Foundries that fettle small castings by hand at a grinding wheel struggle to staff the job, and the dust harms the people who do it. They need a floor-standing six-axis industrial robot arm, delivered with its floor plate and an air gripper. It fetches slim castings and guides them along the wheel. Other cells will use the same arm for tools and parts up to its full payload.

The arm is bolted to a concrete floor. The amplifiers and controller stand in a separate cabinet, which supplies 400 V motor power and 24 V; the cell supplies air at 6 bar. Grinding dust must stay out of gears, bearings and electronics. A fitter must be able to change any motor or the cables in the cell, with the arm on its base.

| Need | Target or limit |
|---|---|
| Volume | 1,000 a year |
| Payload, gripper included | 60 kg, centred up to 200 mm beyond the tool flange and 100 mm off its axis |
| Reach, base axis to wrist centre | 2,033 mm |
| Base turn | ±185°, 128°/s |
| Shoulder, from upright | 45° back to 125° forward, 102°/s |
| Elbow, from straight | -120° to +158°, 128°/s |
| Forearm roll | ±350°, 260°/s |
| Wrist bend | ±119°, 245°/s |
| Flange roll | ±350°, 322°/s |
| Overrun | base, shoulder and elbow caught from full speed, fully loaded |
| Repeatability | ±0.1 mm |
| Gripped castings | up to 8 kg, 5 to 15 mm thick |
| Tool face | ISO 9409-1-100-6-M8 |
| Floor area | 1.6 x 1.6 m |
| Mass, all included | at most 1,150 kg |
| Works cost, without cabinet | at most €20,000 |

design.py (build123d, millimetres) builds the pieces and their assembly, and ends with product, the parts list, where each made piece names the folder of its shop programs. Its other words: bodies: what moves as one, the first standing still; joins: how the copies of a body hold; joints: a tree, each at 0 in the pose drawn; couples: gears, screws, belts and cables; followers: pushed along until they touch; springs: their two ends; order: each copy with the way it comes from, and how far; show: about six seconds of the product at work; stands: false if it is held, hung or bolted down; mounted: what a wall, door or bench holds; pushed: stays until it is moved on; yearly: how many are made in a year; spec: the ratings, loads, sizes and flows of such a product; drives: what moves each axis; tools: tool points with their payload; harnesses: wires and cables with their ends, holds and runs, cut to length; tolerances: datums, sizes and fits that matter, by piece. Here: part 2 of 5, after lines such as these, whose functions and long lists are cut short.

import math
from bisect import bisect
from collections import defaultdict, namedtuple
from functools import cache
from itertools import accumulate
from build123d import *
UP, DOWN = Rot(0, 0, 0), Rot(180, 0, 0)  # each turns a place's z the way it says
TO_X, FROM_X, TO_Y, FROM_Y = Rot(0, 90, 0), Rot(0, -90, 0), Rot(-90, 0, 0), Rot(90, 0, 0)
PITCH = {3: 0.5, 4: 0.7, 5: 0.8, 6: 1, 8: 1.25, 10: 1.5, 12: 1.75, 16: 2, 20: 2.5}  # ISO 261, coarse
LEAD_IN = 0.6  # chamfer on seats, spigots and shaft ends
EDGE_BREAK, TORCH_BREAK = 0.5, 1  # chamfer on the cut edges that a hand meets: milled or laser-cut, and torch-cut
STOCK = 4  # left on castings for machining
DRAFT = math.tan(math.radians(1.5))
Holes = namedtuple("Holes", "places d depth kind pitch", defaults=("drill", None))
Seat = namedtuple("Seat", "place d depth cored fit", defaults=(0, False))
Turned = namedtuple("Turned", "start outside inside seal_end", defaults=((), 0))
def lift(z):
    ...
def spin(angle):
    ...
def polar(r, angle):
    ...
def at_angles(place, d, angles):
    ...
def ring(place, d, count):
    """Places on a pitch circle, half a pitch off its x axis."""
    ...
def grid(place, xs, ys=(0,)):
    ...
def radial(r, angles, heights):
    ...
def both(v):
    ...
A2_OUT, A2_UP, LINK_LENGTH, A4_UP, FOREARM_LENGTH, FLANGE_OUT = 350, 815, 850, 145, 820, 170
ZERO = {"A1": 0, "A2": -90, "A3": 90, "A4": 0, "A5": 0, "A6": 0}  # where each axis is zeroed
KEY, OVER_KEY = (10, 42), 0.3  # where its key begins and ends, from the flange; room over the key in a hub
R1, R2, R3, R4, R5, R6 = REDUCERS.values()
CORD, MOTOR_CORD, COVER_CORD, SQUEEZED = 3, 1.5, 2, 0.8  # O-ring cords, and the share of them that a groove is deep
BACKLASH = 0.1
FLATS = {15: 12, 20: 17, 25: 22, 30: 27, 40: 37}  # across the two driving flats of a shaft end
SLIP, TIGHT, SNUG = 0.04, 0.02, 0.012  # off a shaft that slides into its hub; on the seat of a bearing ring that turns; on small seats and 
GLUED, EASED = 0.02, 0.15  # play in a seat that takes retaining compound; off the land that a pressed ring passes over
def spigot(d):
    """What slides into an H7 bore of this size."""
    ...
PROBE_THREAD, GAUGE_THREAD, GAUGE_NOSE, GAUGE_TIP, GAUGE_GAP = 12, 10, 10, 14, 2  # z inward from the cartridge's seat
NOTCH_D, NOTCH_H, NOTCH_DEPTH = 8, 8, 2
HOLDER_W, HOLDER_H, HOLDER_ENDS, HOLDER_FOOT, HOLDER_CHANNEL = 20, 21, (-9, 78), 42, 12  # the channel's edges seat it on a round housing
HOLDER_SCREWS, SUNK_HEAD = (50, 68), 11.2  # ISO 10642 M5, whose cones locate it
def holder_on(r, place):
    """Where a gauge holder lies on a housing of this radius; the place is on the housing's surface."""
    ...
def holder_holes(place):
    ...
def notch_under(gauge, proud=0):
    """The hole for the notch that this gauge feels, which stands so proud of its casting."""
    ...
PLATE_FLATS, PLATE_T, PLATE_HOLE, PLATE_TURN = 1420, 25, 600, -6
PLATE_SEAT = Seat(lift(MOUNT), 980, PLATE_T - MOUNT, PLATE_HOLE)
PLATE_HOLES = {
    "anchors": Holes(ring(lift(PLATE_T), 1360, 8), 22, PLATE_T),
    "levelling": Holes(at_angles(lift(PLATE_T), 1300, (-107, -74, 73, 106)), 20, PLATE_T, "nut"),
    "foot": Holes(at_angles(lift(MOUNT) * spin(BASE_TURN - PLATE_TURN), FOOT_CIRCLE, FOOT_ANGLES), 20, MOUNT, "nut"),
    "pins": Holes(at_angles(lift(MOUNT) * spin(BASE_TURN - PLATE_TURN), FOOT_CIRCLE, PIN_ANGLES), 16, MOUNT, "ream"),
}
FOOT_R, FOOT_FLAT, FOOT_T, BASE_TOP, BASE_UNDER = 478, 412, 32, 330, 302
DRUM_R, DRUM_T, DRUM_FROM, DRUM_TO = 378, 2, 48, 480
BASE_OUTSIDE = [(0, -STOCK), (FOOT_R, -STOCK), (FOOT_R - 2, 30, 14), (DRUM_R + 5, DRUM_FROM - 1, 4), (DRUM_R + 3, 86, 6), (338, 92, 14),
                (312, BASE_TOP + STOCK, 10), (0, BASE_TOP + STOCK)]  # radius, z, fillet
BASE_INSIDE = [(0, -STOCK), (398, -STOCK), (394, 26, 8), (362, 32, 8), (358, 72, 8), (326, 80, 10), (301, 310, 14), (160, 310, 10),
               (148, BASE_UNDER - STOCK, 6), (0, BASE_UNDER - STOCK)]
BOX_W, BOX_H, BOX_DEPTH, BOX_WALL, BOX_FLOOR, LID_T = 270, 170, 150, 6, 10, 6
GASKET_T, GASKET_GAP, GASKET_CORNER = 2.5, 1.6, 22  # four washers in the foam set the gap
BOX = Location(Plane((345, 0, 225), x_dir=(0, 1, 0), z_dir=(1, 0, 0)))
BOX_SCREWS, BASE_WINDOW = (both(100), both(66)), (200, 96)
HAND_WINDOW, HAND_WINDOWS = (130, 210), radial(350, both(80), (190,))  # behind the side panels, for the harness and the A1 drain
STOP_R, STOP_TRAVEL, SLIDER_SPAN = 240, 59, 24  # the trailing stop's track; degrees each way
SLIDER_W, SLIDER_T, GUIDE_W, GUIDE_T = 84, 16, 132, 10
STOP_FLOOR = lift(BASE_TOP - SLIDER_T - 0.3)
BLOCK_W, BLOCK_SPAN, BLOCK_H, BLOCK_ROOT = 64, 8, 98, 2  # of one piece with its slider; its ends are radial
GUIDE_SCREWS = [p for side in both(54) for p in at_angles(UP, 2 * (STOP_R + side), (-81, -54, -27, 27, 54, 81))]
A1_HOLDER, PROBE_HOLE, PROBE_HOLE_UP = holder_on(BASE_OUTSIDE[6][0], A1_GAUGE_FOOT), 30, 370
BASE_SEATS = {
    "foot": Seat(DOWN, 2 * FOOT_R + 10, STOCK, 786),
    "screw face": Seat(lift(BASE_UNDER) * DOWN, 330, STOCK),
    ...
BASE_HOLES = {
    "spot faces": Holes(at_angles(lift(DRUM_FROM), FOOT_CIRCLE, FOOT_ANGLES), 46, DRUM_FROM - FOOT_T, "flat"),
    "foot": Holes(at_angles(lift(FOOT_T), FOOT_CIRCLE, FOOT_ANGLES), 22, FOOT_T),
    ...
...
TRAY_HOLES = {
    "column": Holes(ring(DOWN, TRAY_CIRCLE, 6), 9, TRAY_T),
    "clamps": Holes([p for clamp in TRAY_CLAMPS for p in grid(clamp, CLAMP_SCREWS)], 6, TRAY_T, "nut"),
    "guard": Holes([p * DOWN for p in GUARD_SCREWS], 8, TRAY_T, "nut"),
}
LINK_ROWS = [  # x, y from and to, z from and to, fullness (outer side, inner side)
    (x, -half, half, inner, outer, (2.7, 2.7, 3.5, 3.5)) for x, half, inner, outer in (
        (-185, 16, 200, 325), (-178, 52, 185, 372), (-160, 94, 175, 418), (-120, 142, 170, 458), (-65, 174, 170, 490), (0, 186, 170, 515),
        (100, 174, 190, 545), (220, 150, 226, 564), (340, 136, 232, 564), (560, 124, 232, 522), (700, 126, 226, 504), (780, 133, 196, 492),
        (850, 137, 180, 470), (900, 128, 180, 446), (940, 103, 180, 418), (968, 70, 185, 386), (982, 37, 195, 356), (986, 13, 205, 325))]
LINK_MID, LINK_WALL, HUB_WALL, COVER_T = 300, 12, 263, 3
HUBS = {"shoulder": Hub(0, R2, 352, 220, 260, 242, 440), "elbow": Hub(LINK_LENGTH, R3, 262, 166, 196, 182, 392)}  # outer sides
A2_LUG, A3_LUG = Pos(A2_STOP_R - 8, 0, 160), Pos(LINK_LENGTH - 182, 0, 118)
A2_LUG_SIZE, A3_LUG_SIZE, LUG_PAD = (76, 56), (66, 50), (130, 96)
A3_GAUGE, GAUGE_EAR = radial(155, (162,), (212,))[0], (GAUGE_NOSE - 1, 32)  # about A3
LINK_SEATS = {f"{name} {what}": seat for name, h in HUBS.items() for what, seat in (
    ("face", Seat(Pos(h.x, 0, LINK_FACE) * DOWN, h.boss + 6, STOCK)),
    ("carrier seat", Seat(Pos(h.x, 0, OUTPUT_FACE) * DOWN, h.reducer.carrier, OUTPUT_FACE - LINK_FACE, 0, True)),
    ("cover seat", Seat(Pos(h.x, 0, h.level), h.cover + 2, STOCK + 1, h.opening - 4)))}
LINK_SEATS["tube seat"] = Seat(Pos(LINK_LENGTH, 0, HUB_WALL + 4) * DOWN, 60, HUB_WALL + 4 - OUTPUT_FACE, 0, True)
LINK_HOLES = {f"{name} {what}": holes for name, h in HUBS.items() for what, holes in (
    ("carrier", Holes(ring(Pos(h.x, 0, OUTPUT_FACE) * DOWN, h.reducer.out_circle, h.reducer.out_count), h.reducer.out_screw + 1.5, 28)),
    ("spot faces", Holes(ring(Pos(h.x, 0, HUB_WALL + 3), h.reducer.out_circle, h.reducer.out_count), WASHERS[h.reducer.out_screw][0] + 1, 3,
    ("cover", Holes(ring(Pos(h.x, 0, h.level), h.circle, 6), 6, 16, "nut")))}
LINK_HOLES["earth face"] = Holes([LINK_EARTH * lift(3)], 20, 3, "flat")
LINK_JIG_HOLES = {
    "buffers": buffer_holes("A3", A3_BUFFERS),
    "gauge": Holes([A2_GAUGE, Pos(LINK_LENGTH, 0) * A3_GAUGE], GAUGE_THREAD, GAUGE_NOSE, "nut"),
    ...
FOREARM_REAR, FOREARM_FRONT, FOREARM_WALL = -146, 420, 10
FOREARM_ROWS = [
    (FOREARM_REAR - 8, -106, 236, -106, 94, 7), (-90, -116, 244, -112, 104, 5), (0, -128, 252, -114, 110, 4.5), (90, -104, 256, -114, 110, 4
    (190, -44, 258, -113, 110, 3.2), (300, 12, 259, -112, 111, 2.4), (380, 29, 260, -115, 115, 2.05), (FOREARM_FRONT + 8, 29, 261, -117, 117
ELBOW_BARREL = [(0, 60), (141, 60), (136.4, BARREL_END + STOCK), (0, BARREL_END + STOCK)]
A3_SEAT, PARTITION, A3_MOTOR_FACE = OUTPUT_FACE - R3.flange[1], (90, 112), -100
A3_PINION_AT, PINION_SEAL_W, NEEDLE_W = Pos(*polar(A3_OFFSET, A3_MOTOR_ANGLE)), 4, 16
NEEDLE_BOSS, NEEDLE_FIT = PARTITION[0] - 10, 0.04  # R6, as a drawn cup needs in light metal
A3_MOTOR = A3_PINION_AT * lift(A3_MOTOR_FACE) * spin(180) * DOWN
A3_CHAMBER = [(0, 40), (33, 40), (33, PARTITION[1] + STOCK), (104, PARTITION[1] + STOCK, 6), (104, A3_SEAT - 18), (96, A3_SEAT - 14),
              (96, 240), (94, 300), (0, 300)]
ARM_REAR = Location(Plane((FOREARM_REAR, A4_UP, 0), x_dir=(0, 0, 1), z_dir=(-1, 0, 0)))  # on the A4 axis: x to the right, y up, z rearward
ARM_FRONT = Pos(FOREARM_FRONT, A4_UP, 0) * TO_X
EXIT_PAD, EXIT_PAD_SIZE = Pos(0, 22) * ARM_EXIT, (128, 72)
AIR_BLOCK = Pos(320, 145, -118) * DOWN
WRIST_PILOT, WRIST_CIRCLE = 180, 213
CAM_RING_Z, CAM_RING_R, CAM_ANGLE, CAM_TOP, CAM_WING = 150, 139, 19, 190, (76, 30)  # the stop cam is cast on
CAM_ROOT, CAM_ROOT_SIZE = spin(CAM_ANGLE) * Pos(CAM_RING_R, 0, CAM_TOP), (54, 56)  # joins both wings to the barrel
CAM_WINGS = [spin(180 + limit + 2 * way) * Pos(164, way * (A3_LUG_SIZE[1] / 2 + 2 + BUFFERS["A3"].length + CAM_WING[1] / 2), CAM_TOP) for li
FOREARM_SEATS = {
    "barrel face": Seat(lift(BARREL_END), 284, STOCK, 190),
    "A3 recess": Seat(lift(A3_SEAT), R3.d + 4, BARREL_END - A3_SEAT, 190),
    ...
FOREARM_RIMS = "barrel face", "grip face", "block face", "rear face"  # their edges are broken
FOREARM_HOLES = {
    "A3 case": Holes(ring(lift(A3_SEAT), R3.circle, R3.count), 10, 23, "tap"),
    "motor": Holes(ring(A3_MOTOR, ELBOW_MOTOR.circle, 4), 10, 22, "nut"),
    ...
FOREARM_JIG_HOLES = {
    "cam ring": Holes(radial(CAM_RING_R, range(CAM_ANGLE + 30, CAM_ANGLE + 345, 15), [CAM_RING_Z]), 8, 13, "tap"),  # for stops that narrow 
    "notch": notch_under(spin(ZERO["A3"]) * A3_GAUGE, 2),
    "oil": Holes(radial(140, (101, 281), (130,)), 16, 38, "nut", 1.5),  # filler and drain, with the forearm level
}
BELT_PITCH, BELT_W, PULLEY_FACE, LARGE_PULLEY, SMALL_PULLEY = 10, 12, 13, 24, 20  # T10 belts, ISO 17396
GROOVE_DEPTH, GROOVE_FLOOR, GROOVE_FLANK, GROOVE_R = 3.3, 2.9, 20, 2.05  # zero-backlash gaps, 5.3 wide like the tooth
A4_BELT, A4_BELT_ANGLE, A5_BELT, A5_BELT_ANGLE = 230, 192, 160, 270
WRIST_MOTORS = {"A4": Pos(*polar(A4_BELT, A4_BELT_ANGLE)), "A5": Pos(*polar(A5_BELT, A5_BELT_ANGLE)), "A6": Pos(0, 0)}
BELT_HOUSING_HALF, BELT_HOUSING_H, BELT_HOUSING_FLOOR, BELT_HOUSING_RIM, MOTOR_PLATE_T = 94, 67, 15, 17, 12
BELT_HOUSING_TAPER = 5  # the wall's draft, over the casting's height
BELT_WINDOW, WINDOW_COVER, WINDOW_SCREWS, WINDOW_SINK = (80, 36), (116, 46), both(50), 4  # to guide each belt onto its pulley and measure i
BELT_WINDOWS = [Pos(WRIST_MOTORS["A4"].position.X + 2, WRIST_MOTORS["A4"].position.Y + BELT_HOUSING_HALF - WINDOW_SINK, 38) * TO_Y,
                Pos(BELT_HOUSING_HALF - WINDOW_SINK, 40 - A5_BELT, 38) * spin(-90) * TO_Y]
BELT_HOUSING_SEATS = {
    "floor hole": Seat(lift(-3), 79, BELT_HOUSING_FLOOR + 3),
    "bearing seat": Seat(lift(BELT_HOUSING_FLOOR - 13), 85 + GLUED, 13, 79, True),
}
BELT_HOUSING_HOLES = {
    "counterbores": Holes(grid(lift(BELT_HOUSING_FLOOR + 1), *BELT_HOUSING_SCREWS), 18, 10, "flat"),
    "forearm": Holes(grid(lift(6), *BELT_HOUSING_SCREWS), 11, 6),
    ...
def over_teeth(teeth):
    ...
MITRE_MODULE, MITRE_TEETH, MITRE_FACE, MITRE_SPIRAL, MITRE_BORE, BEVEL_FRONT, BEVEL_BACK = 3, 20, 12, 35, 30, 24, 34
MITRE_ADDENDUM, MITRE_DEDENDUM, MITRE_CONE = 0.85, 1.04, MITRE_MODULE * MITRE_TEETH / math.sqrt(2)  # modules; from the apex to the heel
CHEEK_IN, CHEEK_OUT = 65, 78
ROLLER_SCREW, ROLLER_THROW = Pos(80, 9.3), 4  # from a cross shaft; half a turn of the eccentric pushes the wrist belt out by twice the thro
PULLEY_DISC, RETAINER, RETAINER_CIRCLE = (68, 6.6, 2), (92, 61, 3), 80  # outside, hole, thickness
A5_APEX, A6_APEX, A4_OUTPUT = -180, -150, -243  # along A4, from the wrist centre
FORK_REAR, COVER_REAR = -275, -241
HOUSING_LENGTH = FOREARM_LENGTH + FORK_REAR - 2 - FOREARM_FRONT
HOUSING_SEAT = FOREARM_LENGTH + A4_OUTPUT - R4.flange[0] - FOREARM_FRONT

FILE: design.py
WRIST_HOUSING = Turned(-6, [(spigot(WRIST_PILOT), 0), (232, 14), (196, HOUSING_LENGTH)], [(R4.d + 2, HOUSING_SEAT), (R4.pilot, HOUSING_LENGTH)])
A4_GAUGE_FOOT = radial(98, (90,), (HOUSING_LENGTH + 9,))[0]
A4_HOLDER, A5_GAUGE = holder_on(98, A4_GAUGE_FOOT), Pos(91, 0, -CHEEK_OUT) * DOWN
WRIST_HOUSING_HOLES = {
    "flange": Holes(ring(DOWN, WRIST_CIRCLE, 16), 9, 14),
    "A4 case": Holes(ring(lift(HOUSING_LENGTH), R4.circle, R4.count), 6, HOUSING_LENGTH - HOUSING_SEAT, "nut"),
    "gauge holder": holder_holes(A4_GAUGE_FOOT),
}
WRIST_ROWS = [(x, -half, half, -high, high, n) for x, half, high, n in (
    (FORK_REAR - 8, 99, 99, 2), (-255, 100, 104, 2.2), (-218, 101, 116, 3), (-170, 102, 118, 3.3), (-90, 107, 118, 3.3), (0, 113, 118, 3.3),
    (40, 106, 116, 3.1), (72, 87, 108, 2.8), (95, 61, 90, 2.5), (108, 33, 62, 2.3), (112, 12, 30, 2.2))]
FORK_SLOT = [(150, 150), (-160, 150), (-84, 16), (-84, -16), (-160, -150), (150, -150)]  # lets the swivel through its 238 degrees
SLOT_ANGLE = math.degrees(math.atan2(FORK_SLOT[1][1] - FORK_SLOT[2][1], FORK_SLOT[1][0] - FORK_SLOT[2][0]))
A5_BUFFERS = [side * Pos(*FORK_SLOT[2]) * spin(SLOT_ANGLE) * Pos(45, 0) * FROM_Y for side in (UP, DOWN)]
FORK_CHAMBER = (-216, -122, 124, 100)  # from, to, wide, high
COVER_SCREWS = [Pos(x, way * y) for x, y in ((-212, 52), (-95, 76), (45, 72)) for way in both(1)]
COVER_RING, COVER_GROOVE = (53, 78), 3  # radii of the O-ring round both pulleys; width of its groove
CARTRIDGES = {"A5 cross shaft": Pos(A5_APEX, 0, 0), "A6 cross shaft": Pos(A6_APEX, 0, 0) * DOWN, "A6 axle": DOWN}
FORK_END = Pos(A4_OUTPUT, 0, 0) * FROM_X
FORK_SEATS = {
    "rear face": Seat(Pos(FORK_REAR, 0, 0) * FROM_X, 220, 9, 140),
    "skirt floor": Seat(FORK_END * lift(3), 146, STOCK + 1, 56),
    "carrier seat": Seat(FORK_END, R4.carrier, 3, 56, True),
    "gear way": Seat(FORK_END * lift(-29), 65, 29, 56),
    "large bearing seat": Seat(FORK_END * lift(-15), 68 - SNUG, 15, 65, True),
    "small bearing seat": Seat(Pos(A6_APEX + 49, 0, 0) * FROM_X, 47 + GLUED, 12, 0, True),
    "relief": Seat(Pos(A6_APEX + 51, 0, 0) * FROM_X, 40, 2),
    "A5 pilot": Seat(lift(CHEEK_IN - 2), R5.pilot, CHEEK_OUT - CHEEK_IN + 2, 106, True),
    **{f"{name} seat": Seat(place * lift(46), 66, CHEEK_OUT - 46, 56, True) for name, place in CARTRIDGES.items()},
}
FORK_HOLES = {
    "carrier": Holes(ring(FORK_END, R4.out_circle, R4.out_count), 8, 19, "tap"),
    "A5 case": Holes(ring(lift(CHEEK_OUT), R5.circle, R5.count), 5, CHEEK_OUT - CHEEK_IN, "nut"),
    **{name: Holes(ring(place * lift(CHEEK_OUT), 77, 4), 5, 13, "nut") for name, place in CARTRIDGES.items()},
    "covers": Holes([side * lift(CHEEK_OUT) * p for side in (UP, DOWN) for p in COVER_SCREWS], 5, 13, "nut"),
    "rollers": Holes([CARTRIDGES[f"{axis} cross shaft"] * lift(CHEEK_OUT) * ROLLER_SCREW for axis in ("A5", "A6")], 6, 15, "tap"),
}
FORK_JIG_HOLES = {
    "notch": notch_under(Rot(-ZERO["A4"], 0, 0) * Pos(FOREARM_FRONT - FOREARM_LENGTH, 0) * TO_X * A4_HOLDER * lift(HOLDER_H), 3),
    "gauge": Holes([A5_GAUGE], GAUGE_THREAD, CHEEK_OUT - CHEEK_IN, "nut"),
    "grease": Holes([Pos(-170, -102.5, 0) * FROM_Y], 16, 42, "nut", 1.5),
    "buffers": Holes(A5_BUFFERS, 8, 8, "blind"),
}
GAUGE_ROOM = Seat(Pos(A5_GAUGE.position.X + 6, 0, CHEEK_OUT - 0.5), 30, 26)  # in the nose of a side cover
COVER_HOLES = {
    "counterbores": Holes([lift(116) * p for p in COVER_SCREWS], 10, 116 - CHEEK_OUT - 10, "flat"),
    "screws": Holes([lift(CHEEK_OUT) * p * DOWN for p in COVER_SCREWS], 5.5, 11),
}
SWIVEL_R, SWIVEL_HALF, A5_OUTPUT, A6_OUTPUT = 78, 62, CHEEK_OUT - R5.flange[0], FLANGE_OUT - 20
SWIVEL_NOSE = A6_OUTPUT - R6.flange[1]
SWIVEL_SEATS = {
    "reducer side": Seat(lift(SWIVEL_HALF), 170, STOCK),
    "case room": Seat(lift(A5_OUTPUT + 2), R5.pilot + 4, SWIVEL_HALF - A5_OUTPUT - 2),
    "carrier seat": Seat(lift(A5_OUTPUT), R5.carrier, 2, 0, True),
    "bearing side": Seat(DOWN * lift(SWIVEL_HALF), 170, STOCK, 70),
    "support seat": Seat(DOWN * lift(SWIVEL_HALF - 10), 85 - SNUG, 10, 76, True),
    "nose": Seat(TO_X * lift(SWIVEL_NOSE), 132, STOCK, 84),
    "A6 pilot": Seat(TO_X * lift(63), R6.pilot, SWIVEL_NOSE - 63, 56, True),
    "gear way": Seat(TO_X * lift(30), 65, 33, 56),
    "bearing seat": Seat(TO_X * lift(48), 68 - SNUG, 15, 65, True),
}
SWIVEL_HOLES = {
    "carrier": Holes(ring(lift(A5_OUTPUT), R5.out_circle, R5.out_count), 6, 14, "nut"),
    "A6 case": Holes(ring(TO_X * lift(SWIVEL_NOSE), R6.circle, R6.count), 5, 12, "tap"),
    "retainer": Holes(ring(TO_X * lift(63), RETAINER_CIRCLE, 4), 5, 10, "tap"),
    "grease": Holes(radial(SWIVEL_R, (180,), (0,)), 16, 21, "nut", 1.5),
    "A5 notch": notch_under(spin(ZERO["A5"]) * A5_GAUGE),
    "A6 notch": Holes([TO_X * p for p in radial(SWIVEL_HALF, (180,), (SWIVEL_NOSE - 8,))], NOTCH_D, NOTCH_H, "socket"),
}

# ---------------------------------------------------------------- tool flange (ISO 9409-1-100-6-M8) and gripper, z from the flange's face
TOOL_CIRCLE, TOOL_RECESS, ADAPTER_T = 100, 63, 20
TOOL_FLANGE = Turned(-23, [(125, 0)], [(R6.carrier, -20), (20, -6), (TOOL_RECESS, 0)])
TOOL_FLANGE_HOLES = {
    "counterbores": Holes(ring(lift(-6), R6.out_circle, R6.out_count), 14, 8.5, "flat"),
    "carrier": Holes(ring(lift(-14.5), R6.out_circle, R6.out_count), 9, 5.5),
    "tool": Holes(ring(UP, TOOL_CIRCLE, 6), 8, 14, "tap"),
    "pin": Holes([Pos(TOOL_CIRCLE / 2, 0)], 8, 9, "ream"),
}
FLANGE_NOTCH = Holes(radial(SWIVEL_HALF, (180 - ZERO["A6"],), (-16,)), NOTCH_D, NOTCH_H, "socket")
ADAPTER = Turned(-5, [(TOOL_RECESS - SLIP, 0), (122, ADAPTER_T)], [(40, ADAPTER_T)])
GRIPPER_SCREWS = (60, 120, 240, 300)
ADAPTER_HOLES = {
    "counterbores": Holes(ring(lift(ADAPTER_T), TOOL_CIRCLE, 6), 14, 11, "flat"),
    "flange": Holes(ring(lift(ADAPTER_T - 11), TOOL_CIRCLE, 6), 9, ADAPTER_T - 11),
    "gripper": Holes(at_angles(lift(ADAPTER_T), TOOL_CIRCLE, GRIPPER_SCREWS), 8, ADAPTER_T, "nut"),
    "pin": Holes([Pos(TOOL_CIRCLE / 2, 0, ADAPTER_T)], 8, ADAPTER_T, "ream"),
}
GRIPPER = [(0, -4), (19.98, -4), (19.98, 0), (59, 0), (59, 10), (50, 10), (50, 28), (61, 34), (61, 78), (52, 84), (52, 112), (60, 118),
           (60, 158), (42, 180), (0, 180)]  # radius, z
GRIPPER_PORTS = radial(72, (0,), (46, 66))
GRIPPER_LENGTH, JAW_SIZE, JAW_GAP, JAW_STROKE = 180, (16, 36, 48), 0.5, 10
JAW_GUIDE = 48, 48, 8  # long, wide and thick, in a T-slot
FINGER = [(0, 0), (18, 0), (18, 54, 12), (30, 68, 12), (29, 215, 60), (21, 280, 8), (0, 280)]  # outward from the gripping face, along the tool
FINGER_T = 30
FINGER_HOLES = Holes(radial(18, (0,), (10, 36)), 8, 18, "nut")  # 1,200 N at the tip: 7.4 kN in the lower screw, 280 MPa in the jaw, 170 in the finger


# ================================================================ sketches and features
def outline(points, plane=Plane.XY):
    """A closed sketch through (u, v) or (u, v, fillet radius)."""
    with BuildSketch(plane) as sketch:
        with BuildLine():
            Polyline(*[p[:2] for p in points], close=True)
        make_face()
        for u, v, radius in (p for p in points if len(p) == 3):
            fillet(sketch.vertices().sort_by_distance((u, v))[0], radius)
    return sketch.sketch


def spun(points, place=UP):
    """The solid that an outline of (radius, z) sweeps about the place's z."""
    with BuildPart() as solid:
        revolve(place * outline(points, Plane.XZ), axis=place.z_axis)
    return solid.part


def rod(d, start, end, place=UP):
    return spun([(0, start), (d / 2, start), (d / 2, end), (0, end)], place)


def sleeve(d, bore, start, end):
    return spun([(bore / 2, start), (d / 2, start), (d / 2, end), (bore / 2, end)])


def boss(d, root, top, place=UP):
    """A round boss, d across at its top and drafted toward its root."""
    return spun([(0, root), (d / 2 + abs(top - root) * DRAFT, root), (d / 2, top), (0, top)], place)


def lug(size, height, place, radius=10, draft=DRAFT, edge=0):
    """A rounded block whose top lies at the place, drafted toward its root."""
    with BuildPart() as block:
        with BuildSketch(Plane(place * lift(-height))):
            RectangleRounded(*(side + 2 * height * draft for side in size), radius + height * draft)
        extrude(amount=height, taper=math.degrees(math.atan(draft)))
        if edge:
            fillet(block.faces().sort_by(place.z_axis)[-1].edges(), edge)
    return block.part


def contour(start, steps, way, end):
    """(radius, z) along the steps of a turned shape, with a lead-in on each edge that stands out. way: 1 outside, -1 inside."""
    points, sizes = [], [-way * math.inf, *(d for d, _ in steps), -way * math.inf if steps[-1][1] == end else 0]
    for before, after, (d, z) in zip(sizes, sizes[2:], steps):
        r, low = d / 2, d / 2 - way * LEAD_IN
        points += [(low, start), (r, start + LEAD_IN)] if way * (d - before) > 3 * LEAD_IN else [(r, start)]
        points += [(r, z - LEAD_IN), (low, z)] if way * (d - after) > 3 * LEAD_IN else [(r, z)]
        start = z
    return points


def with_cone(points, across, along):
    """The contour with a long cone in place of its first lead-in."""
    (_, z), (r, _) = points[:2]
    return [(r + across, z), (r, z + along), *points[2:]]


def contours(shape):
    """Outside and inside of a turned shape, both with z rising. A guide tube has its seal's cone at one end and a flared mouth at the other."""
    end = shape.outside[-1][1]
    outside, inside = contour(shape.start, shape.outside, 1, end), contour(shape.start, shape.inside, -1, end) if shape.inside else []
    if way := -shape.seal_end:
        outside, inside = with_cone(outside[::way], -SEAL_LEAD[0], way * SEAL_LEAD[1])[::way], with_cone(inside[::-way], CABLE_FLARE[0], -way * CABLE_FLARE[1])[::-way]
    return outside, inside


def turn(shape):
    """Revolves a turned shape in the part that is being built."""
    outside, inside = contours(shape)
    end, floor = outside[-1][1], inside[-1][1] if inside else shape.start
    revolve(outline(outside + ([(0, end), (0, floor)] if floor < end else []) + inside[::-1], Plane.XZ), axis=Axis.Z)


def cut(*solids):
    add([solid for shape in solids for solid in shape.solids()], clean=False, mode=Mode.SUBTRACT)


def border(part, place=UP):
    """The outline of the part's face that lies in the place's plane."""
    return min(part.faces().filter_by(Plane(place)), key=lambda face: abs(face.center().signed_distance_from_plane(Plane(place)))).outer_wire()


def pilot_hole(holes):
    """Diameter and full depth of the drill that makes or prepares these holes."""
    if holes.kind in ("tap", "nut"):
        pitch = holes.pitch or PITCH[holes.d]
        return round(holes.d - pitch + 0.01, 1), holes.depth + 3 * pitch
    if holes.kind in ("ream", "socket"):
        return round(holes.d) - (0.2 if holes.d <= 13 else 0.5), holes.depth + (holes.kind == "ream")
    return holes.d, holes.depth


def drill(*tables):
    tools = []
    for holes in tables:
        (d, depth), r = pilot_hole(holes), holes.d / 2
        full = holes.depth + (2 * (holes.pitch or PITCH[holes.d]) if holes.kind == "nut" else 0)
        point = 0 if holes.kind == "flat" or d > 25 else 0.3 * d
        mouth = [(0, 0), (SUNK_HEAD / 2, 0), (r, r - SUNK_HEAD / 2)] if holes.kind == "sunk" else [(0, z := 0.6 * (holes.kind in ("ream", "socket"))), (r, z)]
        tool = spun([*mouth, (r, -full), *([(d / 2, -full), (d / 2, -depth)] if depth > full else []), (0, -depth - point)])
        tools += [place * tool for place in holes.places]
    cut(*tools)


def bore(*seats):
    tools = []
    for seat in seats:
        r, top = seat.d / 2, seat.depth
        mouth = [(r, top - LEAD_IN), (r + LEAD_IN, top), (r + LEAD_IN, top + 0.5)] if seat.fit else [(r, top + 0.5)]
        tools.append(spun([(0, 0), (r, 0), *mouth, (0, top + 0.5)], seat.place))
    cut(*tools)


def pierce(places, d):
    """Round holes in the sketch that is being drawn."""
    with Locations(*[(p.position.X, p.position.Y) for p in places]):
        Circle(d / 2, mode=Mode.SUBTRACT)


def gap_point(module, teeth, r):
    """The point at radius r on the involute flank of a tooth gap that lies along x."""
    pitch_r, pressure = module * teeth / 2, math.radians(20)
    roll = math.acos(min(1, pitch_r * math.cos(pressure) / r))
    angle = (math.pi * module / 2 + BACKLASH) / (2 * pitch_r) + math.tan(roll) - roll - math.tan(pressure) + pressure
    return r * math.cos(angle), r * math.sin(angle)


def cut_teeth(gear):
    """Spur teeth, with a tooth on x."""
    m, pitch_r = gear.module, gear.module * gear.teeth / 2
    root, tip = pitch_r - 1.25 * m, pitch_r + 1.1 * m
    foot = max(root, pitch_r * math.cos(math.radians(20)))
    flank = [gap_point(m, gear.teeth, foot + (tip - foot) * k) for k in (0, 0.45, 1)]
    low, pitch = gap_point(m, gear.teeth, root), 360 / gear.teeth
    with BuildLine() as tooth:
        for side in both(1):
            ThreePointArc(*[(x, side * y) for x, y in flank])
            if root < foot:
                Line((low[0], side * low[1]), (flank[0][0], side * flank[0][1]))
        Line(low, (low[0], -low[1]))
        Line(flank[2], Vector(flank[2][0], -flank[2][1]).rotate(Axis.Z, pitch))
    teeth = Wire([spin((k + 0.5) * pitch) * edge for k in range(gear.teeth) for edge in tooth.edges()])
    extrude(lift(gear.start) * Face(Wire.make_circle(tip + m), [teeth]), gear.end - gear.start, dir=(0, 0, 1), clean=False, mode=Mode.SUBTRACT)


def on_cone(distance, height):
    """(radius, z) at this distance along a mitre gear's pitch cone, and so many modules above it at the heel."""
    rise = height * MITRE_MODULE * distance / MITRE_CONE
    return (distance + rise) / math.sqrt(2), (distance - rise) / math.sqrt(2)


def mitre_gap(z, hand):
    """One tooth gap at this height: spherical involutes, wound on a logarithmic spiral."""
    pitch, spiral = math.pi / 4, math.radians(MITRE_SPIRAL)
    base = math.asin(math.sin(pitch) * math.cos(math.atan(math.tan(math.radians(20)) / math.cos(spiral))))
    involute = lambda cone: math.acos(math.cos(cone) / math.cos(base)) / math.sin(base) - math.acos(math.tan(base) / math.tan(cone))

    def flank_point(height, side):
        cone = math.atan2(*on_cone(MITRE_CONE, height))
        half = (math.pi / 2 + BACKLASH / MITRE_MODULE / 2) / MITRE_TEETH + involute(cone) - involute(pitch)
        wound = hand * math.tan(spiral) / math.sin(pitch) * math.log(z / math.cos(cone) / MITRE_CONE)
        return *polar(z * math.tan(cone), math.degrees(wound + side * half)), z

    left, right = ([flank_point(height, side) for height in (-MITRE_DEDENDUM, 0, 1)] for side in both(1))
    return Wire([Edge.make_three_point_arc(*left), Edge.make_line(left[-1], right[-1]), Edge.make_three_point_arc(*right[::-1]), Edge.make_line(right[0], left[0])])


def belt_groove(teeth, rise=GROOVE_DEPTH + 1):
    floor = over_teeth(teeth) / 2 - GROOVE_DEPTH
    mouth = GROOVE_FLOOR / 2 + rise * math.tan(math.radians(GROOVE_FLANK))
    return [(floor + rise, mouth), (floor, GROOVE_FLOOR / 2, GROOVE_R), (floor, -GROOVE_FLOOR / 2, GROOVE_R), (floor + rise, -mouth)]


def cut_grooves(shape, teeth):
    groove = outline(belt_groove(teeth), Plane.XY.offset(shape.outside[-1][1]))
    extrude([spin(k * 360 / teeth) * groove.face() for k in range(teeth)], PULLEY_FACE, dir=(0, 0, -1), mode=Mode.SUBTRACT)


def cut_keyway(motor, start, end):
    """DIN 6885, toward x."""
    with Locations((0, 0, start)):
        Box(motor.shaft / 2 + motor.rise + OVER_KEY, motor.key, end - start, align=(Align.MIN, Align.CENTER, Align.MIN), mode=Mode.SUBTRACT)


def flatted(d, z=0):
    """The section of a hub's bore with two driving flats."""
    with BuildSketch(Plane.XY.offset(z)) as sketch:
        Circle(d / 2 + SLIP / 2)
        Rectangle(2 * d, FLATS[d], mode=Mode.INTERSECT)
    return sketch.sketch


def cut_flatted_bore(d, start, end):
    extrude(flatted(d, start), end - start, mode=Mode.SUBTRACT)


def cut_flats(d, start, end, room=SLIP):
    with Locations(*grid(lift((start + end) / 2), (0,), both((FLATS[d] - room + 10) / 2))):
        Box(d + 2, 10, end - start, mode=Mode.SUBTRACT)


# ================================================================ sculpted bodies
def section(x, y0, y1, z0, z1, fullness, mid, slope):
    """The outline across x: four quarters of superellipses that lean in from the parting at mid by the draft."""
    y, half, edges = (y0 + y1) / 2, (y1 - y0) / 2, []
    for high, powers in ((z1 - mid, fullness[:2]), (z0 - mid, fullness[2:])):
        lean, fine = min(slope * abs(high), 0.6 * half), []
        for k in range(401):
            t, power = k * math.pi / 400, powers[k > 200]
            rise = math.sin(t) ** (2 / power) if 0 < k < 400 else 0
            fine.append(Vector(x, y + (half - lean * rise) * math.copysign(abs(math.cos(t)) ** (2 / power), math.cos(t)), mid + high * rise))
        run = [0, *accumulate((b - a).length for a, b in zip(fine, fine[1:]))]
        spots = [(bisect(run, s := run[-1] * k / 14) - 1, s) for k in range(1, 14)]
        points = [fine[0], *(fine[i] + (fine[i + 1] - fine[i]) * ((s - run[i]) / (run[i + 1] - run[i])) for i, s in spots), fine[-1]]
        ways = [Vector(0, -lean, way * high).normalized() * (run[-1] / 14) for way in (1, -1)]
        edges.append(Edge.make_spline(points, ways, parameters=list(range(15)), scale=False))
    return Wire(edges)


def even(rows, count):
    """Rows at even steps, on curves that pass through the given ones and never overshoot them."""
    steps = [math.hypot(b[0] - a[0], max(abs(v - u) for u, v in zip(a[1:5], b[1:5]))) for a, b in zip(rows, rows[1:])]
    rates = [[(v - u) / h for u, v in zip(a, b)] for a, b, h in zip(rows, rows[1:], steps)]
    slopes = [rates[0], *([2 * p * q / (p + q) if p * q > 0 else 0 for p, q in zip(a, b)] for a, b in zip(rates, rates[1:])), rates[-1]]
    out = []
    for i in range(count):
        s, k = i * sum(steps) / (count - 1), 0
        while k < len(steps) - 1 and s > steps[k]:
            s, k = s - steps[k], k + 1
        t, h = s / steps[k], steps[k]
        out.append([(1 + 2 * t) * (1 - t) ** 2 * a + t * (1 - t) ** 2 * h * p + t * t * (3 - 2 * t) * b + t * t * (t - 1) * h * q
                    for a, b, p, q in zip(rows[k], rows[k + 1], slopes[k], slopes[k + 1])])
    return out


def neighbours(rows):
    return [(row, rows[max(k - 1, 0)], rows[min(k + 1, len(rows) - 1)]) for k, row in enumerate(rows)]


def body(rows, wall=0, mid=0, at=Plane.XY, count=32, ruled=False):
    """A smooth solid through rows (x, y0, y1, z0, z1, fullness); with a wall, the room inside it."""
    rows = [(*r[:5], *(r[5] if isinstance(r[5], tuple) else [r[5]] * 4)) for r in rows]
    rows = even([(r[0], *(r[i] + wall * math.hypot(1, (b[i] - a[i]) / (b[0] - a[0])) * (1 if i % 2 else -1) for i in range(1, 5)), *r[5:])
                 for r, a, b in neighbours(rows)], count)
    steep = [min(math.hypot(1, max(abs(b[1] - a[1]), abs(b[2] - a[2])) / (b[0] - a[0])), 4) for _, a, b in neighbours(rows)]
    return Solid.make_loft([at * section(*r[:5], r[5:], mid, DRAFT * s) for r, s in zip(rows, steep)], ruled)


# ================================================================ castings: the outside as cast, its cores, then the machining
@cache
def base_outside():
    with BuildPart() as base:
        revolve(outline(BASE_OUTSIDE, Plane.XZ), axis=Axis.Z)
        split(bisect_by=Plane((-FOOT_FLAT, 0, 0), z_dir=(1, 0, -0.1)))
        top = BOX.position.Z + BOX_H / 2 + 4
        add(lug((90, BOX_W - 8), top - 70, Pos(BOX.position.X - 45, 0, top), 8))  # pad for the connector box
    return base.part


def base_cores():
    """The inside with its hand windows, and the cable window with the upright face round it."""
    with BuildPart() as inside:
        revolve(outline(BASE_INSIDE, Plane.XZ), axis=Axis.Z)
        extrude(lift(BASE_UNDER) * stop_track(SLIDER_SPAN + STOP_TRAVEL, GUIDE_W + 4), 20, dir=(0, 0, 1), mode=Mode.SUBTRACT)  # pad under the stop's track
        add([lug(HAND_WINDOW, 80, place, 45, 0) for place in HAND_WINDOWS])
    with BuildPart() as core:
        add(lug(BASE_WINDOW, 80, BOX, 20, 0))
        with Locations(BOX * Pos(0, -22)):
            Box(BOX_W + 20, BOX_H + 52, 26, align=(Align.CENTER, Align.CENTER, Align.MIN))
    return inside.part, core.part


def stop_track(span, width):
    """A slot round the A1 axis, span degrees each way."""
    with BuildSketch() as track:
        with BuildLine(mode=Mode.PRIVATE):
            middle = CenterArc((0, 0), STOP_R, -span, 2 * span)
        SlotArc(middle, width)
    return track.sketch


def stop_pocket():
    return stop_track(SLIDER_SPAN + STOP_TRAVEL + 0.5, SLIDER_W + 0.5)


def make_base_frame():
    with BuildPart() as frame:
        add(base_outside())
        cut(*base_cores(), sleeve(2 * DRUM_R + 40, 2 * DRUM_R, DRUM_FROM, 100))
        bore(*BASE_SEATS.values())
        extrude(STOP_FLOOR * stop_pocket(), SLIDER_T + 2, dir=(0, 0, 1), mode=Mode.SUBTRACT)
        drill(*BASE_HOLES.values(), *BASE_SIDE_HOLES.values())
    return frame.part


def box_casting():
    top = BOX_DEPTH + 3
    with BuildPart() as box:
        add(lug((BOX_W - 2 * top * DRAFT, BOX_H - 2 * top * DRAFT), top + 3, lift(-3) * DOWN, 8))
        for z in (BOX_FLOOR + BOX_SEAT.depth, top):
            inset = BOX_WALL + (top - z) * DRAFT
            with BuildSketch(Plane.XY.offset(z)) as room:
                Rectangle(BOX_W - 2 * inset, BOX_H - 2 * inset)
                with GridLocations(BOX_W, BOX_H, 2, 2):  # posts for the lid's screws
                    Rectangle(28 + 2 * inset, 28 + 2 * inset, mode=Mode.SUBTRACT)
                fillet(room.vertices(), 6)
        loft(ruled=True, mode=Mode.SUBTRACT)
        fillet(box.faces().filter_by(Plane.XY).sort_by(Axis.Z)[1].edges(), 2.5)
        for place in grid(BOARD_AT, *BOARD_SCREWS):
            add(boss(9, -9, 2, place))
    return box.part


def make_connector_box():
    with BuildPart() as box:
        add(box_casting())
        split(bisect_by=Plane.XY)
        split(bisect_by=Plane.XY.offset(BOX_DEPTH), keep=Keep.BOTTOM)
        bore(BOX_SEAT)
        drill(*BOX_HOLES.values())
    return box.part


def saddle(wall=0):
    """The room that the link arm swings in, until either buffer is crushed."""
    with BuildPart() as room:
        for z in (BARREL_END - 2 - wall, 430):
            r = LINK_CLEARANCE + wall + (z - BARREL_END) * 2 * DRAFT
            with BuildSketch(Plane(SHOULDER * lift(z))):
                Circle(r)
                Polygon(polar(r - 1, 246), (400, -r - 340), (400, 400), (-r - 520, 400), polar(r - 1, 214), align=None)
        loft(ruled=True)
    return room.part


def ribs(points, angles):
    with BuildPart() as rib:
        extrude(outline(points, Plane.XZ), RIB_T / 2, both=True)
    return [spin(a) * rib.part for a in angles]


def stop_dog():
    """The lug under the column's floor that carries the A1 buffers, with its web to the neck and its boss for the notch."""
    (inner, outer), _ = [[tuple((place * Pos(x, 0)).position)[:2] for x in both(DOG_W / 2)] for place in A1_BUFFERS]
    front = [inner, (*outer, 4), (-outer[0], outer[1], 4), (-inner[0], inner[1])]
    with BuildPart() as dog:
        for z, (x, y) in zip((DOG_UNDER, A1_SEAT + 2), DOG_BACKS):
            extrude(outline([(x, y), *front, (-x, y)], Plane.XY.offset(z)), COLUMN_UNDER + 5 - z, dir=(0, 0, 1))
        cut(lug(DOG_POCKET_SIZE, 100, DOG_POCKET, 14, edge=5), rod(DOG_GROOVE_D, DOG_UNDER, A1_SEAT + 2, DOG_GROOVE))
        add(boss(NOTCH_BOSS, -32, 0, A1_NOTCH.places[0]))
    return dog.part


@cache
def column_outside():
    with BuildPart() as column:
        add(body(COLUMN_ROWS, at=COLUMN_PLANE))
        cut(saddle())
        add(boss(2 * LINK_CLEARANCE - 40, 150, BARREL_END + STOCK, SHOULDER))
        add([spun(NECK), rod(128, 436, COLUMN_FLOOR, Pos(0, -A1_OFFSET))])
        add([stop_dog(), boss(NOTCH_BOSS, -20, 0, A2_NOTCH.places[0]), *ribs(UNDER_RIB, RIB_ANGLES + REAR_RIBS)])
        for place in FORK_LUGS:
            add(lug(FORK_LUG_SIZE, 110, place, edge=5))
        add([lug(STOP_LUG, STOP_LUG_H, place, 6, 0) for place in A2_STOP_LUGS])
    return column.part

@cache
def column_cores(ruled=False):
    with BuildPart() as hollow:
        add(body(COLUMN_ROWS[:-2], COLUMN_WALL, at=COLUMN_PLANE, count=48, ruled=ruled))
        split(bisect_by=Plane.XY.offset(COLUMN_FLOOR))
        cut(rod(372, A2_MOTOR_FACE - STOCK, 300, SHOULDER))
        cut(rod(440, A2_MOTOR_FACE - STOCK, 300, SHOULDER) - rod(856, COLUMN_UNDER, 1100))  # blunts the wedge under the A2 barrel
        cut(saddle(COLUMN_WALL + 3))
        cut(lug(STOP_LUG, STOP_ROOT_H, A2_STOP_LUGS[0], 6, 0))  # the rear stop lug runs on under the skin to the barrel
        add(rod(HOLLOW_D, 600, 1000, HOLLOW_AT))
        cut(lug((MOTOR_PAD, MOTOR_PAD), 20, A1_MOTOR * lift(STOCK), 27), lug((136, 230), 20, Pos(0, 5, COLUMN_PAD + STOCK), 20))
        cut(*ribs(INNER_RIB, RIB_ANGLES), boss(36, -20, STOCK, A1_FILLER), rod(40, -60, 0, A2_DRAIN))
        add(spun(A1_CHAMBER))
        add(rod(104, 448, 580, Pos(0, -A1_OFFSET)))
        add(lug((190, 68), 160, HOSE_WINDOW * lift(140), 30, 0))
    return hollow.part, spun(A2_TUNNEL, SHOULDER)


def make_column():
    with BuildPart() as column:
        add(column_outside())
        cut(*column_cores())
        bore(*COLUMN_SEATS.values())
        drill(*COLUMN_HOLES.values(), *COLUMN_JIG_HOLES.values())
    return column.part


@cache
def link_outside():
    with BuildPart() as link:
        add(body(LINK_ROWS, mid=LINK_MID))
        split(bisect_by=Plane.XY.offset(LINK_FACE + 2))
        for hub in HUBS.values():
            add(boss(hub.boss, LINK_FACE + 20, LINK_FACE - STOCK, Pos(hub.x, 0)))
            add(spun([(0, LINK_MID + 10), (hub.cover / 2 + 24, LINK_MID + 10), (hub.cover / 2 + 14, hub.level + STOCK + 4, 6), (0, hub.level + STOCK + 4)], Pos(hub.x, 0)))
            cut(spun([(0, hub.level + STOCK), (hub.cover / 2 + 5, hub.level + STOCK, 3), (hub.cover / 2 + 25, 600), (0, 600)], Pos(hub.x, 0)))
        add(lug(A2_LUG_SIZE, 88, A2_LUG * DOWN, 8, edge=6))
        add(lug(A3_LUG_SIZE, 128, A3_LUG * DOWN, 8, edge=6))
        for place in LINK_JIG_HOLES["gauge"].places:
            add(lug(GAUGE_EAR, LINK_FACE + 22 - place.position.Z, place * Pos(12, 0, -GAUGE_NOSE / 2) * TO_X, 3))
    return link.part


@cache
def link_core():
    with BuildPart() as core:
        add(body(LINK_ROWS[2:-2], LINK_WALL, LINK_MID))
        split(bisect_by=Plane.XY.offset(LINK_FACE + 2 + LINK_WALL))
        cut(*[lug(LUG_PAD, 20, Pos(place.position.X, 0, HUB_WALL - 2), 30) for place in (A2_LUG, A3_LUG)])
        for hub in HUBS.values():
            cut(boss(hub.boss + 30, LINK_FACE, HUB_WALL + 2, Pos(hub.x, 0)))
            cut(spun([(0, hub.level - 16), (hub.cover / 2 + 16, hub.level - 16, 10), (hub.cover / 2 + 38, 600), (0, 600)], Pos(hub.x, 0)))
            add(rod(hub.opening, LINK_MID + 20, hub.level + STOCK + 1, Pos(hub.x, 0)))
    return core.part


def make_link_arm():
    with BuildPart() as link:
        add(link_outside())
        cut(link_core())
        bore(*LINK_SEATS.values())
        drill(*LINK_HOLES.values(), *LINK_JIG_HOLES.values())
    return link.part


@cache
def forearm_outside():
    with BuildPart() as arm:
        add(body(FOREARM_ROWS))
        split(bisect_by=Plane.YZ.offset(FOREARM_REAR - STOCK))
        split(bisect_by=Plane.YZ.offset(FOREARM_FRONT + STOCK), keep=Keep.BOTTOM)
        add(spun([(0, -60), (100, -60), (143, -20, 30), (143.5, 0), *ELBOW_BARREL[2:]]))
        add(lug(EXIT_PAD_SIZE, 50, EXIT_PAD * lift(STOCK), 35))
        add(boss(68, -30, STOCK, AIR_BLOCK))
        add(lug(CAM_ROOT_SIZE, 120, CAM_ROOT, 12))
        for place in CAM_WINGS:
            add(lug(CAM_WING, 120, place, 5))
    return arm.part


@cache
def forearm_core():
    with BuildPart() as core:
        add(body(FOREARM_ROWS, FOREARM_WALL))
        split(bisect_by=Plane.YZ.offset(FOREARM_REAR + 22))
        split(bisect_by=Plane.YZ.offset(FOREARM_FRONT - 30), keep=Keep.BOTTOM)
        cut(boss(270, 130, PARTITION[0]), boss(224, 30, -22, A3_MOTOR))
        cut(boss(68, PARTITION[1], NEEDLE_BOSS, A3_PINION_AT))
        add(rod(172, -60, 70, ARM_FRONT))
        add(lug((76, 220), 110, ARM_REAR * Pos(0, -72, 70), 37, 0))
        add(spun(A3_CHAMBER))
        add(rod(52, PARTITION[1] + STOCK, 148, A3_PINION_AT))
        add(rod(122, -50, 20, A3_MOTOR))
    return core.part


def forearm_faced():
    with BuildPart() as arm:
        add(forearm_outside())
        cut(forearm_core())
        bore(*FOREARM_SEATS.values())
    return arm.part


def make_forearm():
    with BuildPart() as arm:
        add(forearm_faced(), clean=False)
        for name in FOREARM_RIMS:
            chamfer(border(arm, FOREARM_SEATS[name].place).edges(), EDGE_BREAK)
        drill(*FOREARM_HOLES.values(), *FOREARM_JIG_HOLES.values())
    return arm.part


def motor_cluster(inset, z):
    """The outline round the three wrist motors."""
    half, left = BELT_HOUSING_HALF - inset, WRIST_MOTORS["A4"].position
    out, into, slant = 34 - inset, 12 + inset, inset * math.tan(math.radians(20))
    return outline([(half, half, out), (slant - BELT_HOUSING_HALF, half, out), (left.X + BELT_HOUSING_HALF - 20 + slant, left.Y + half, into),
                    (left.X - half, left.Y + half, out), (left.X - half, left.Y - half, out), (-half, left.Y - half, into),
                    (-half, -A5_BELT - half, out), (half, -A5_BELT - half, out)], Plane.XY.offset(z))


def belt_housing_outline(z):
    """Of its drafted wall, at this height."""
    return motor_cluster(BELT_HOUSING_TAPER * (BELT_HOUSING_H + 3 - z) / (BELT_HOUSING_H + 6), z)


def belt_housing_casting():
    top = BELT_HOUSING_H + 3
    with BuildPart() as housing:
        loft([belt_housing_outline(-3), belt_housing_outline(top)], ruled=True)
        loft([motor_cluster(BELT_HOUSING_RIM + 2, BELT_HOUSING_FLOOR), motor_cluster(BELT_HOUSING_RIM, top)], ruled=True, mode=Mode.SUBTRACT)
        fillet(housing.faces().filter_by(Plane.XY).sort_by(Axis.Z)[1].edges(), 3)
    return housing.part


def belt_window():
    with BuildSketch() as sketch:
        RectangleRounded(*BELT_WINDOW, 12)
    return sketch.sketch


def cover_seat():
    with BuildSketch() as sketch:
        RectangleRounded(*(side + 2 for side in WINDOW_COVER), 12)
    return sketch.sketch


def make_belt_housing():
    with BuildPart() as housing:
        add(belt_housing_casting())
        split(bisect_by=Plane.XY)
        split(bisect_by=Plane.XY.offset(BELT_HOUSING_H), keep=Keep.BOTTOM)
        chamfer(border(housing).edges() + border(housing, lift(BELT_HOUSING_H)).edges(), EDGE_BREAK)
        bore(*BELT_HOUSING_SEATS.values())
        for place in BELT_WINDOWS:
            extrude(place * cover_seat(), WINDOW_SINK + 1, mode=Mode.SUBTRACT)
            extrude(place * belt_window(), -BELT_HOUSING_RIM, mode=Mode.SUBTRACT)
        drill(*BELT_HOUSING_HOLES.values())
    return housing.part


def make_wrist_housing():
    with BuildPart() as housing:
        turn(WRIST_HOUSING)
        drill(*WRIST_HOUSING_HOLES.values())
    return housing.part


@cache
def wrist_skin():
    return body(WRIST_ROWS)


def cut_cheeks(rear, z):
    """Takes the room of both side covers from the part that is being built."""
    for side in (UP, DOWN):
        extrude(side * outline([(rear, z), (150, z), (150, 130), (rear - (z - CHEEK_OUT) / 2, 130)], Plane.XZ), 130, both=True, mode=Mode.SUBTRACT)


@cache
def fork_outside():
    with BuildPart() as fork:
        add(wrist_skin())
        split(bisect_by=Plane.YZ.offset(FORK_REAR - STOCK))
        cut_cheeks(COVER_REAR + 3, CHEEK_OUT + STOCK)
    return fork.part


@cache
def fork_cores():
    rear, front, wide, high = FORK_CHAMBER
    with BuildPart() as slot:
        extrude(outline(FORK_SLOT), CHEEK_IN, both=True)
        fillet([e for e in slot.edges() if abs(e.center().Y) < 100 and e.center().X < 0], 5)
        add(rod(108, 0, 110))
        add(rod(57, -110, 0))
    with BuildPart() as chamber:
        add(lug((high, wide), front - rear, Pos(rear, 0, 0) * FROM_X, 24, 0))
        fillet(chamber.faces().sort_by(Axis.X)[-1].edges(), 16)
        add(rod(70, rear + 10, A6_APEX + 37, TO_X))
        add(spun([(0, -40), (28.5, -40), (28.5, 3 + STOCK), (75, 3 + STOCK), (75, 100), (0, 100)], FORK_END))
        for name in ("A5 cross shaft", "A6 cross shaft"):
            add(spun([(0, 10), (34, 10), (34, 47), (28.5, 47), (28.5, 110), (0, 110)], CARTRIDGES[name]))
    return slot.part, chamber.part


def make_fork():
    with BuildPart() as fork:
        add(wrist_skin())
        cut_cheeks(COVER_REAR - 1, CHEEK_OUT)
        cut(*fork_cores())
        bore(*FORK_SEATS.values())
        drill(*FORK_HOLES.values(), *FORK_JIG_HOLES.values())
    return fork.part


def belt_room(small, large, z):
    """The outline round both pulleys of a wrist belt."""
    lean = math.degrees(math.asin((large - small) / -A5_APEX))
    (x0, y0), (x1, y1) = polar(small, 90 + lean), polar(large, 90 + lean)
    with BuildSketch(Plane.XY.offset(z)) as room:
        with BuildLine():
            ThreePointArc((A5_APEX + x0, y0), (A5_APEX - small, 0), (A5_APEX + x0, -y0))
            Line((A5_APEX + x0, -y0), (x1, -y1))
            ThreePointArc((x1, -y1), (large, 0), (x1, y1))
            Line((x1, y1), (A5_APEX + x0, y0))
        make_face()
    return room.sketch


def side_cover_casting():
    with BuildPart() as cover:
        add(wrist_skin())
        split(bisect_by=Plane.XY.offset(CHEEK_OUT - 3))
        split(bisect_by=Plane((COVER_REAR, 0, CHEEK_OUT), z_dir=(1, 0, -DRAFT)))
        loft([belt_room(48, 74, CHEEK_OUT - 4), belt_room(46, 72, 91)], ruled=True, mode=Mode.SUBTRACT)
        loft([belt_room(42, 62, 91), belt_room(36, 40, 111)], ruled=True, mode=Mode.SUBTRACT)
    return cover.part


def cover_groove():
    inner, outer = (belt_room(*(r + side for r in COVER_RING), CHEEK_OUT) for side in both(COVER_GROOVE / 2))
    return outer - inner


def make_side_cover():
    with BuildPart() as cover:
        add(side_cover_casting())
        split(bisect_by=Plane.XY.offset(CHEEK_OUT))
        extrude(cover_groove(), SQUEEZED * COVER_CORD, dir=(0, 0, 1), mode=Mode.SUBTRACT)
        bore(GAUGE_ROOM)
        drill(*COVER_HOLES.values())
    return cover.part


def swivel_outside():
    top = SWIVEL_HALF + STOCK
    with BuildPart() as swivel:
        revolve(outline([(0, -top), (SWIVEL_R - 2, -top, 8), (SWIVEL_R, 0), (SWIVEL_R - 2, top, 8), (0, top)], Plane.YZ), axis=Axis.Z)
        add(rod(R6.d, 0, SWIVEL_NOSE + STOCK, TO_X))
    return swivel.part


def swivel_core():
    with BuildPart() as core:
        revolve(outline([(0, -110), (38, -110), (39.5, -46), (58, -46, 8), (58, 34, 10), (0, 34)], Plane.YZ), axis=Axis.Z)
        split(bisect_by=Plane.YZ.offset(42), keep=Keep.BOTTOM)
        add(spun([(0, 0), (28.5, 0), (28.5, 63 + STOCK), (44, 63 + STOCK), (44, 190), (0, 190)], TO_X))
    return core.part


def make_swivel():
    with BuildPart() as swivel:
        add(swivel_outside())
        cut(swivel_core())
        bore(*SWIVEL_SEATS.values())
        drill(*SWIVEL_HOLES.values())
    return swivel.part


# ================================================================ plate and sheet
def plate_outline():
    with BuildSketch() as sketch:
        RegularPolygon(PLATE_FLATS / 2, 8, major_radius=False, rotation=22.5)
        fillet(sketch.vertices(), 20)
        Circle(PLATE_HOLE / 2, mode=Mode.SUBTRACT)
    return sketch.sketch


def make_floor_plate():
    with BuildPart() as plate:
        extrude(plate_outline(), PLATE_T)
        chamfer(border(plate, lift(PLATE_T)).edges(), TORCH_BREAK)
        bore(PLATE_SEAT)
        drill(*PLATE_HOLES.values())
    return plate.part


def roll_shell(inner, thickness, span, start, end):
    with BuildSketch(Plane.XZ.rotated((0, 0, -span / 2))) as wall:
        with Locations((inner, start)):
            Rectangle(thickness, end - start, align=Align.MIN)
    revolve(wall.sketch, Axis.Z, span)


def panel_screws(name):
    """(angle, height) of each screw of a drum panel."""
    span, _, foot = PANELS[name]
    return [(a, PANEL_SCREW_UP) for a in foot] + [(a, z) for a in both(span / 2 - STRAP_SCREWS[1]) for z in STRAP_LEVELS]


def make_panel(name):
    with BuildPart() as panel:
        roll_shell(DRUM_R, DRUM_T, PANELS[name][0] - PANEL_GAP, DRUM_FROM, DRUM_TO)
        drill(Holes([p for a, z in panel_screws(name) for p in radial(DRUM_R + DRUM_T, [a], [z])], 9, DRUM_T + 1))
        if name == "Front panel":
            drill(Holes(radial(DRUM_R + DRUM_T, (0,), (PROBE_HOLE_UP,)), PROBE_HOLE, DRUM_T + 1))
        if name == "Rear panel":
            with BuildSketch(Plane.XZ.rotated((0, 0, -BOX_CUT_SPAN / 2))):
                with Locations((DRUM_R, BOX.position.Z)):
                    Rectangle(20, BOX_H + 4)
            revolve(axis=Axis.Z, revolution_arc=BOX_CUT_SPAN, mode=Mode.SUBTRACT)
    return panel.part


def make_rear_panel():
    return make_panel("Rear panel")


def make_side_panel():
    return make_panel("Side panel")


def make_front_panel():
    return make_panel("Front panel")


def make_seam_strap():
    with BuildPart() as strap:
        roll_shell(DRUM_R - STRAP_T, STRAP_T, STRAP_SPAN, STRAP_FROM, STRAP_TO)
        drill(STRAP_HOLES)
    return strap.part


def guide_outline():
    with BuildSketch() as sketch:
        add(stop_track(SLIDER_SPAN + STOP_TRAVEL, GUIDE_W))
        add(stop_track(STOP_TRAVEL + BLOCK_SPAN + 1, BLOCK_W + 2 * BLOCK_ROOT + 1), mode=Mode.SUBTRACT)
        pierce(GUIDE_SCREWS, 11)
    return sketch.sketch


def stop_block():
    with BuildSketch() as sketch:
        add(disc(2 * STOP_R + BLOCK_W, 2 * STOP_R - BLOCK_W))
        Polygon((0, 0), *[polar(2 * STOP_R, a) for a in both(BLOCK_SPAN)], align=None, mode=Mode.INTERSECT)
        fillet(sketch.vertices(), 3)
    return sketch.sketch


def make_trailing_stop():
    with BuildPart() as stop:
        extrude(stop_track(SLIDER_SPAN, SLIDER_W), SLIDER_T, dir=(0, 0, 1))
        extrude(stop_block(), BLOCK_H, dir=(0, 0, 1))
        fillet(stop.faces().filter_by(Plane.XY).sort_by(Axis.Z)[1].inner_wires()[0].edges(), BLOCK_ROOT)
    return stop.part


def make_stop_guide():
    with BuildPart() as guide:
        extrude(guide_outline(), GUIDE_T, dir=(0, 0, 1))
    return guide.part


def lid_outline():
    with BuildSketch() as sketch:
        RectangleRounded(BOX_W, BOX_H, 12)
        pierce(grid(UP, *LID_SCREWS), 6.6)
        with Locations(MOTOR_SOCKET_AT):
            RectangleRounded(*MOTOR_SOCKET_CUT, 3, mode=Mode.SUBTRACT)
    return sketch.sketch


def make_box_lid():
    with BuildPart() as lid:
        extrude(lid_outline(), LID_T)
        drill(*LID_HOLES.values())
    return lid.part


def gasket_outline():
    with BuildSketch() as opening:
        Rectangle(BOX_W - 2 * BOX_WALL, BOX_H - 2 * BOX_WALL)
        with GridLocations(BOX_W, BOX_H, 2, 2):
            Rectangle(2 * GASKET_CORNER, 2 * GASKET_CORNER, mode=Mode.SUBTRACT)
        fillet(opening.vertices(), 6)
    with BuildSketch() as sketch:
        RectangleRounded(BOX_W, BOX_H, 12)
        add(opening.sketch, mode=Mode.SUBTRACT)
        pierce(grid(UP, *LID_SCREWS), 12.4)
    return sketch.sketch


def make_lid_gasket():
    with BuildPart() as gasket:
        extrude(gasket_outline(), GASKET_T)
    return gasket.part


def disc(d, hole=0, screws=(), screw_hole=0):
    with BuildSketch() as sketch:
        Circle(d / 2)
        if hole:
            Circle(hole / 2, mode=Mode.SUBTRACT)
        if screws:
            pierce(screws, screw_hole)
    return sketch.sketch


def make_hose_tray():
    with BuildPart() as tray:
        extrude(disc(2 * TRAY_R, TRAY_HOLE), TRAY_T)
        fillet(border(tray, lift(TRAY_T)).edges(), TRAY_EDGE)
        chamfer(border(tray).edges(), TORCH_BREAK)
        drill(*TRAY_HOLES.values())
    return tray.part


def make_hose_guard():
    t = GUARD_T
    with BuildPart() as guard:
        extrude(outline([(GUARD_FOOT, -t), (0, -t, 2 * t), (0, GUARD_H - t, 2 * t), (GUARD_TOP, GUARD_H - t), (GUARD_TOP, GUARD_H - 2 * t),
                         (t, GUARD_H - 2 * t, t), (t, 0, t), (GUARD_FOOT, 0)], Plane.YZ.shift_origin((0, -GUARD_BACK, 0))), GUARD_W / 2, both=True)
        drill(Holes(GUARD_SCREWS, 9, t))
    return guard.part


def make_cable_bracket():
    t, web, top = BRACKET_T, BRACKET_WEB, BRACKET_H
    with BuildPart() as bracket:
        extrude(outline([(BRACKET_FOOT, 0), (web, 0, 2 * t), (web, top - t, t), (-BRACKET_NOSE, top - t), (-BRACKET_NOSE, top), (web + t, top, 2 * t),
                         (web + t, t, t), (BRACKET_FOOT, t)], Plane.YZ), BRACKET_W / 2, both=True)
        drill(Holes([lift(t) * p for p in BRACKET_SCREWS], 9, t), Holes([lift(top)], BRACKET_HOLE, t), BRACKET_HOLES)
    return bracket.part


def hub_cover_outline(name):
    return disc(HUBS[name].cover, HOSE_D + 4 if name == "shoulder" else 0, ring(UP, HUBS[name].circle, 6), 6.6)
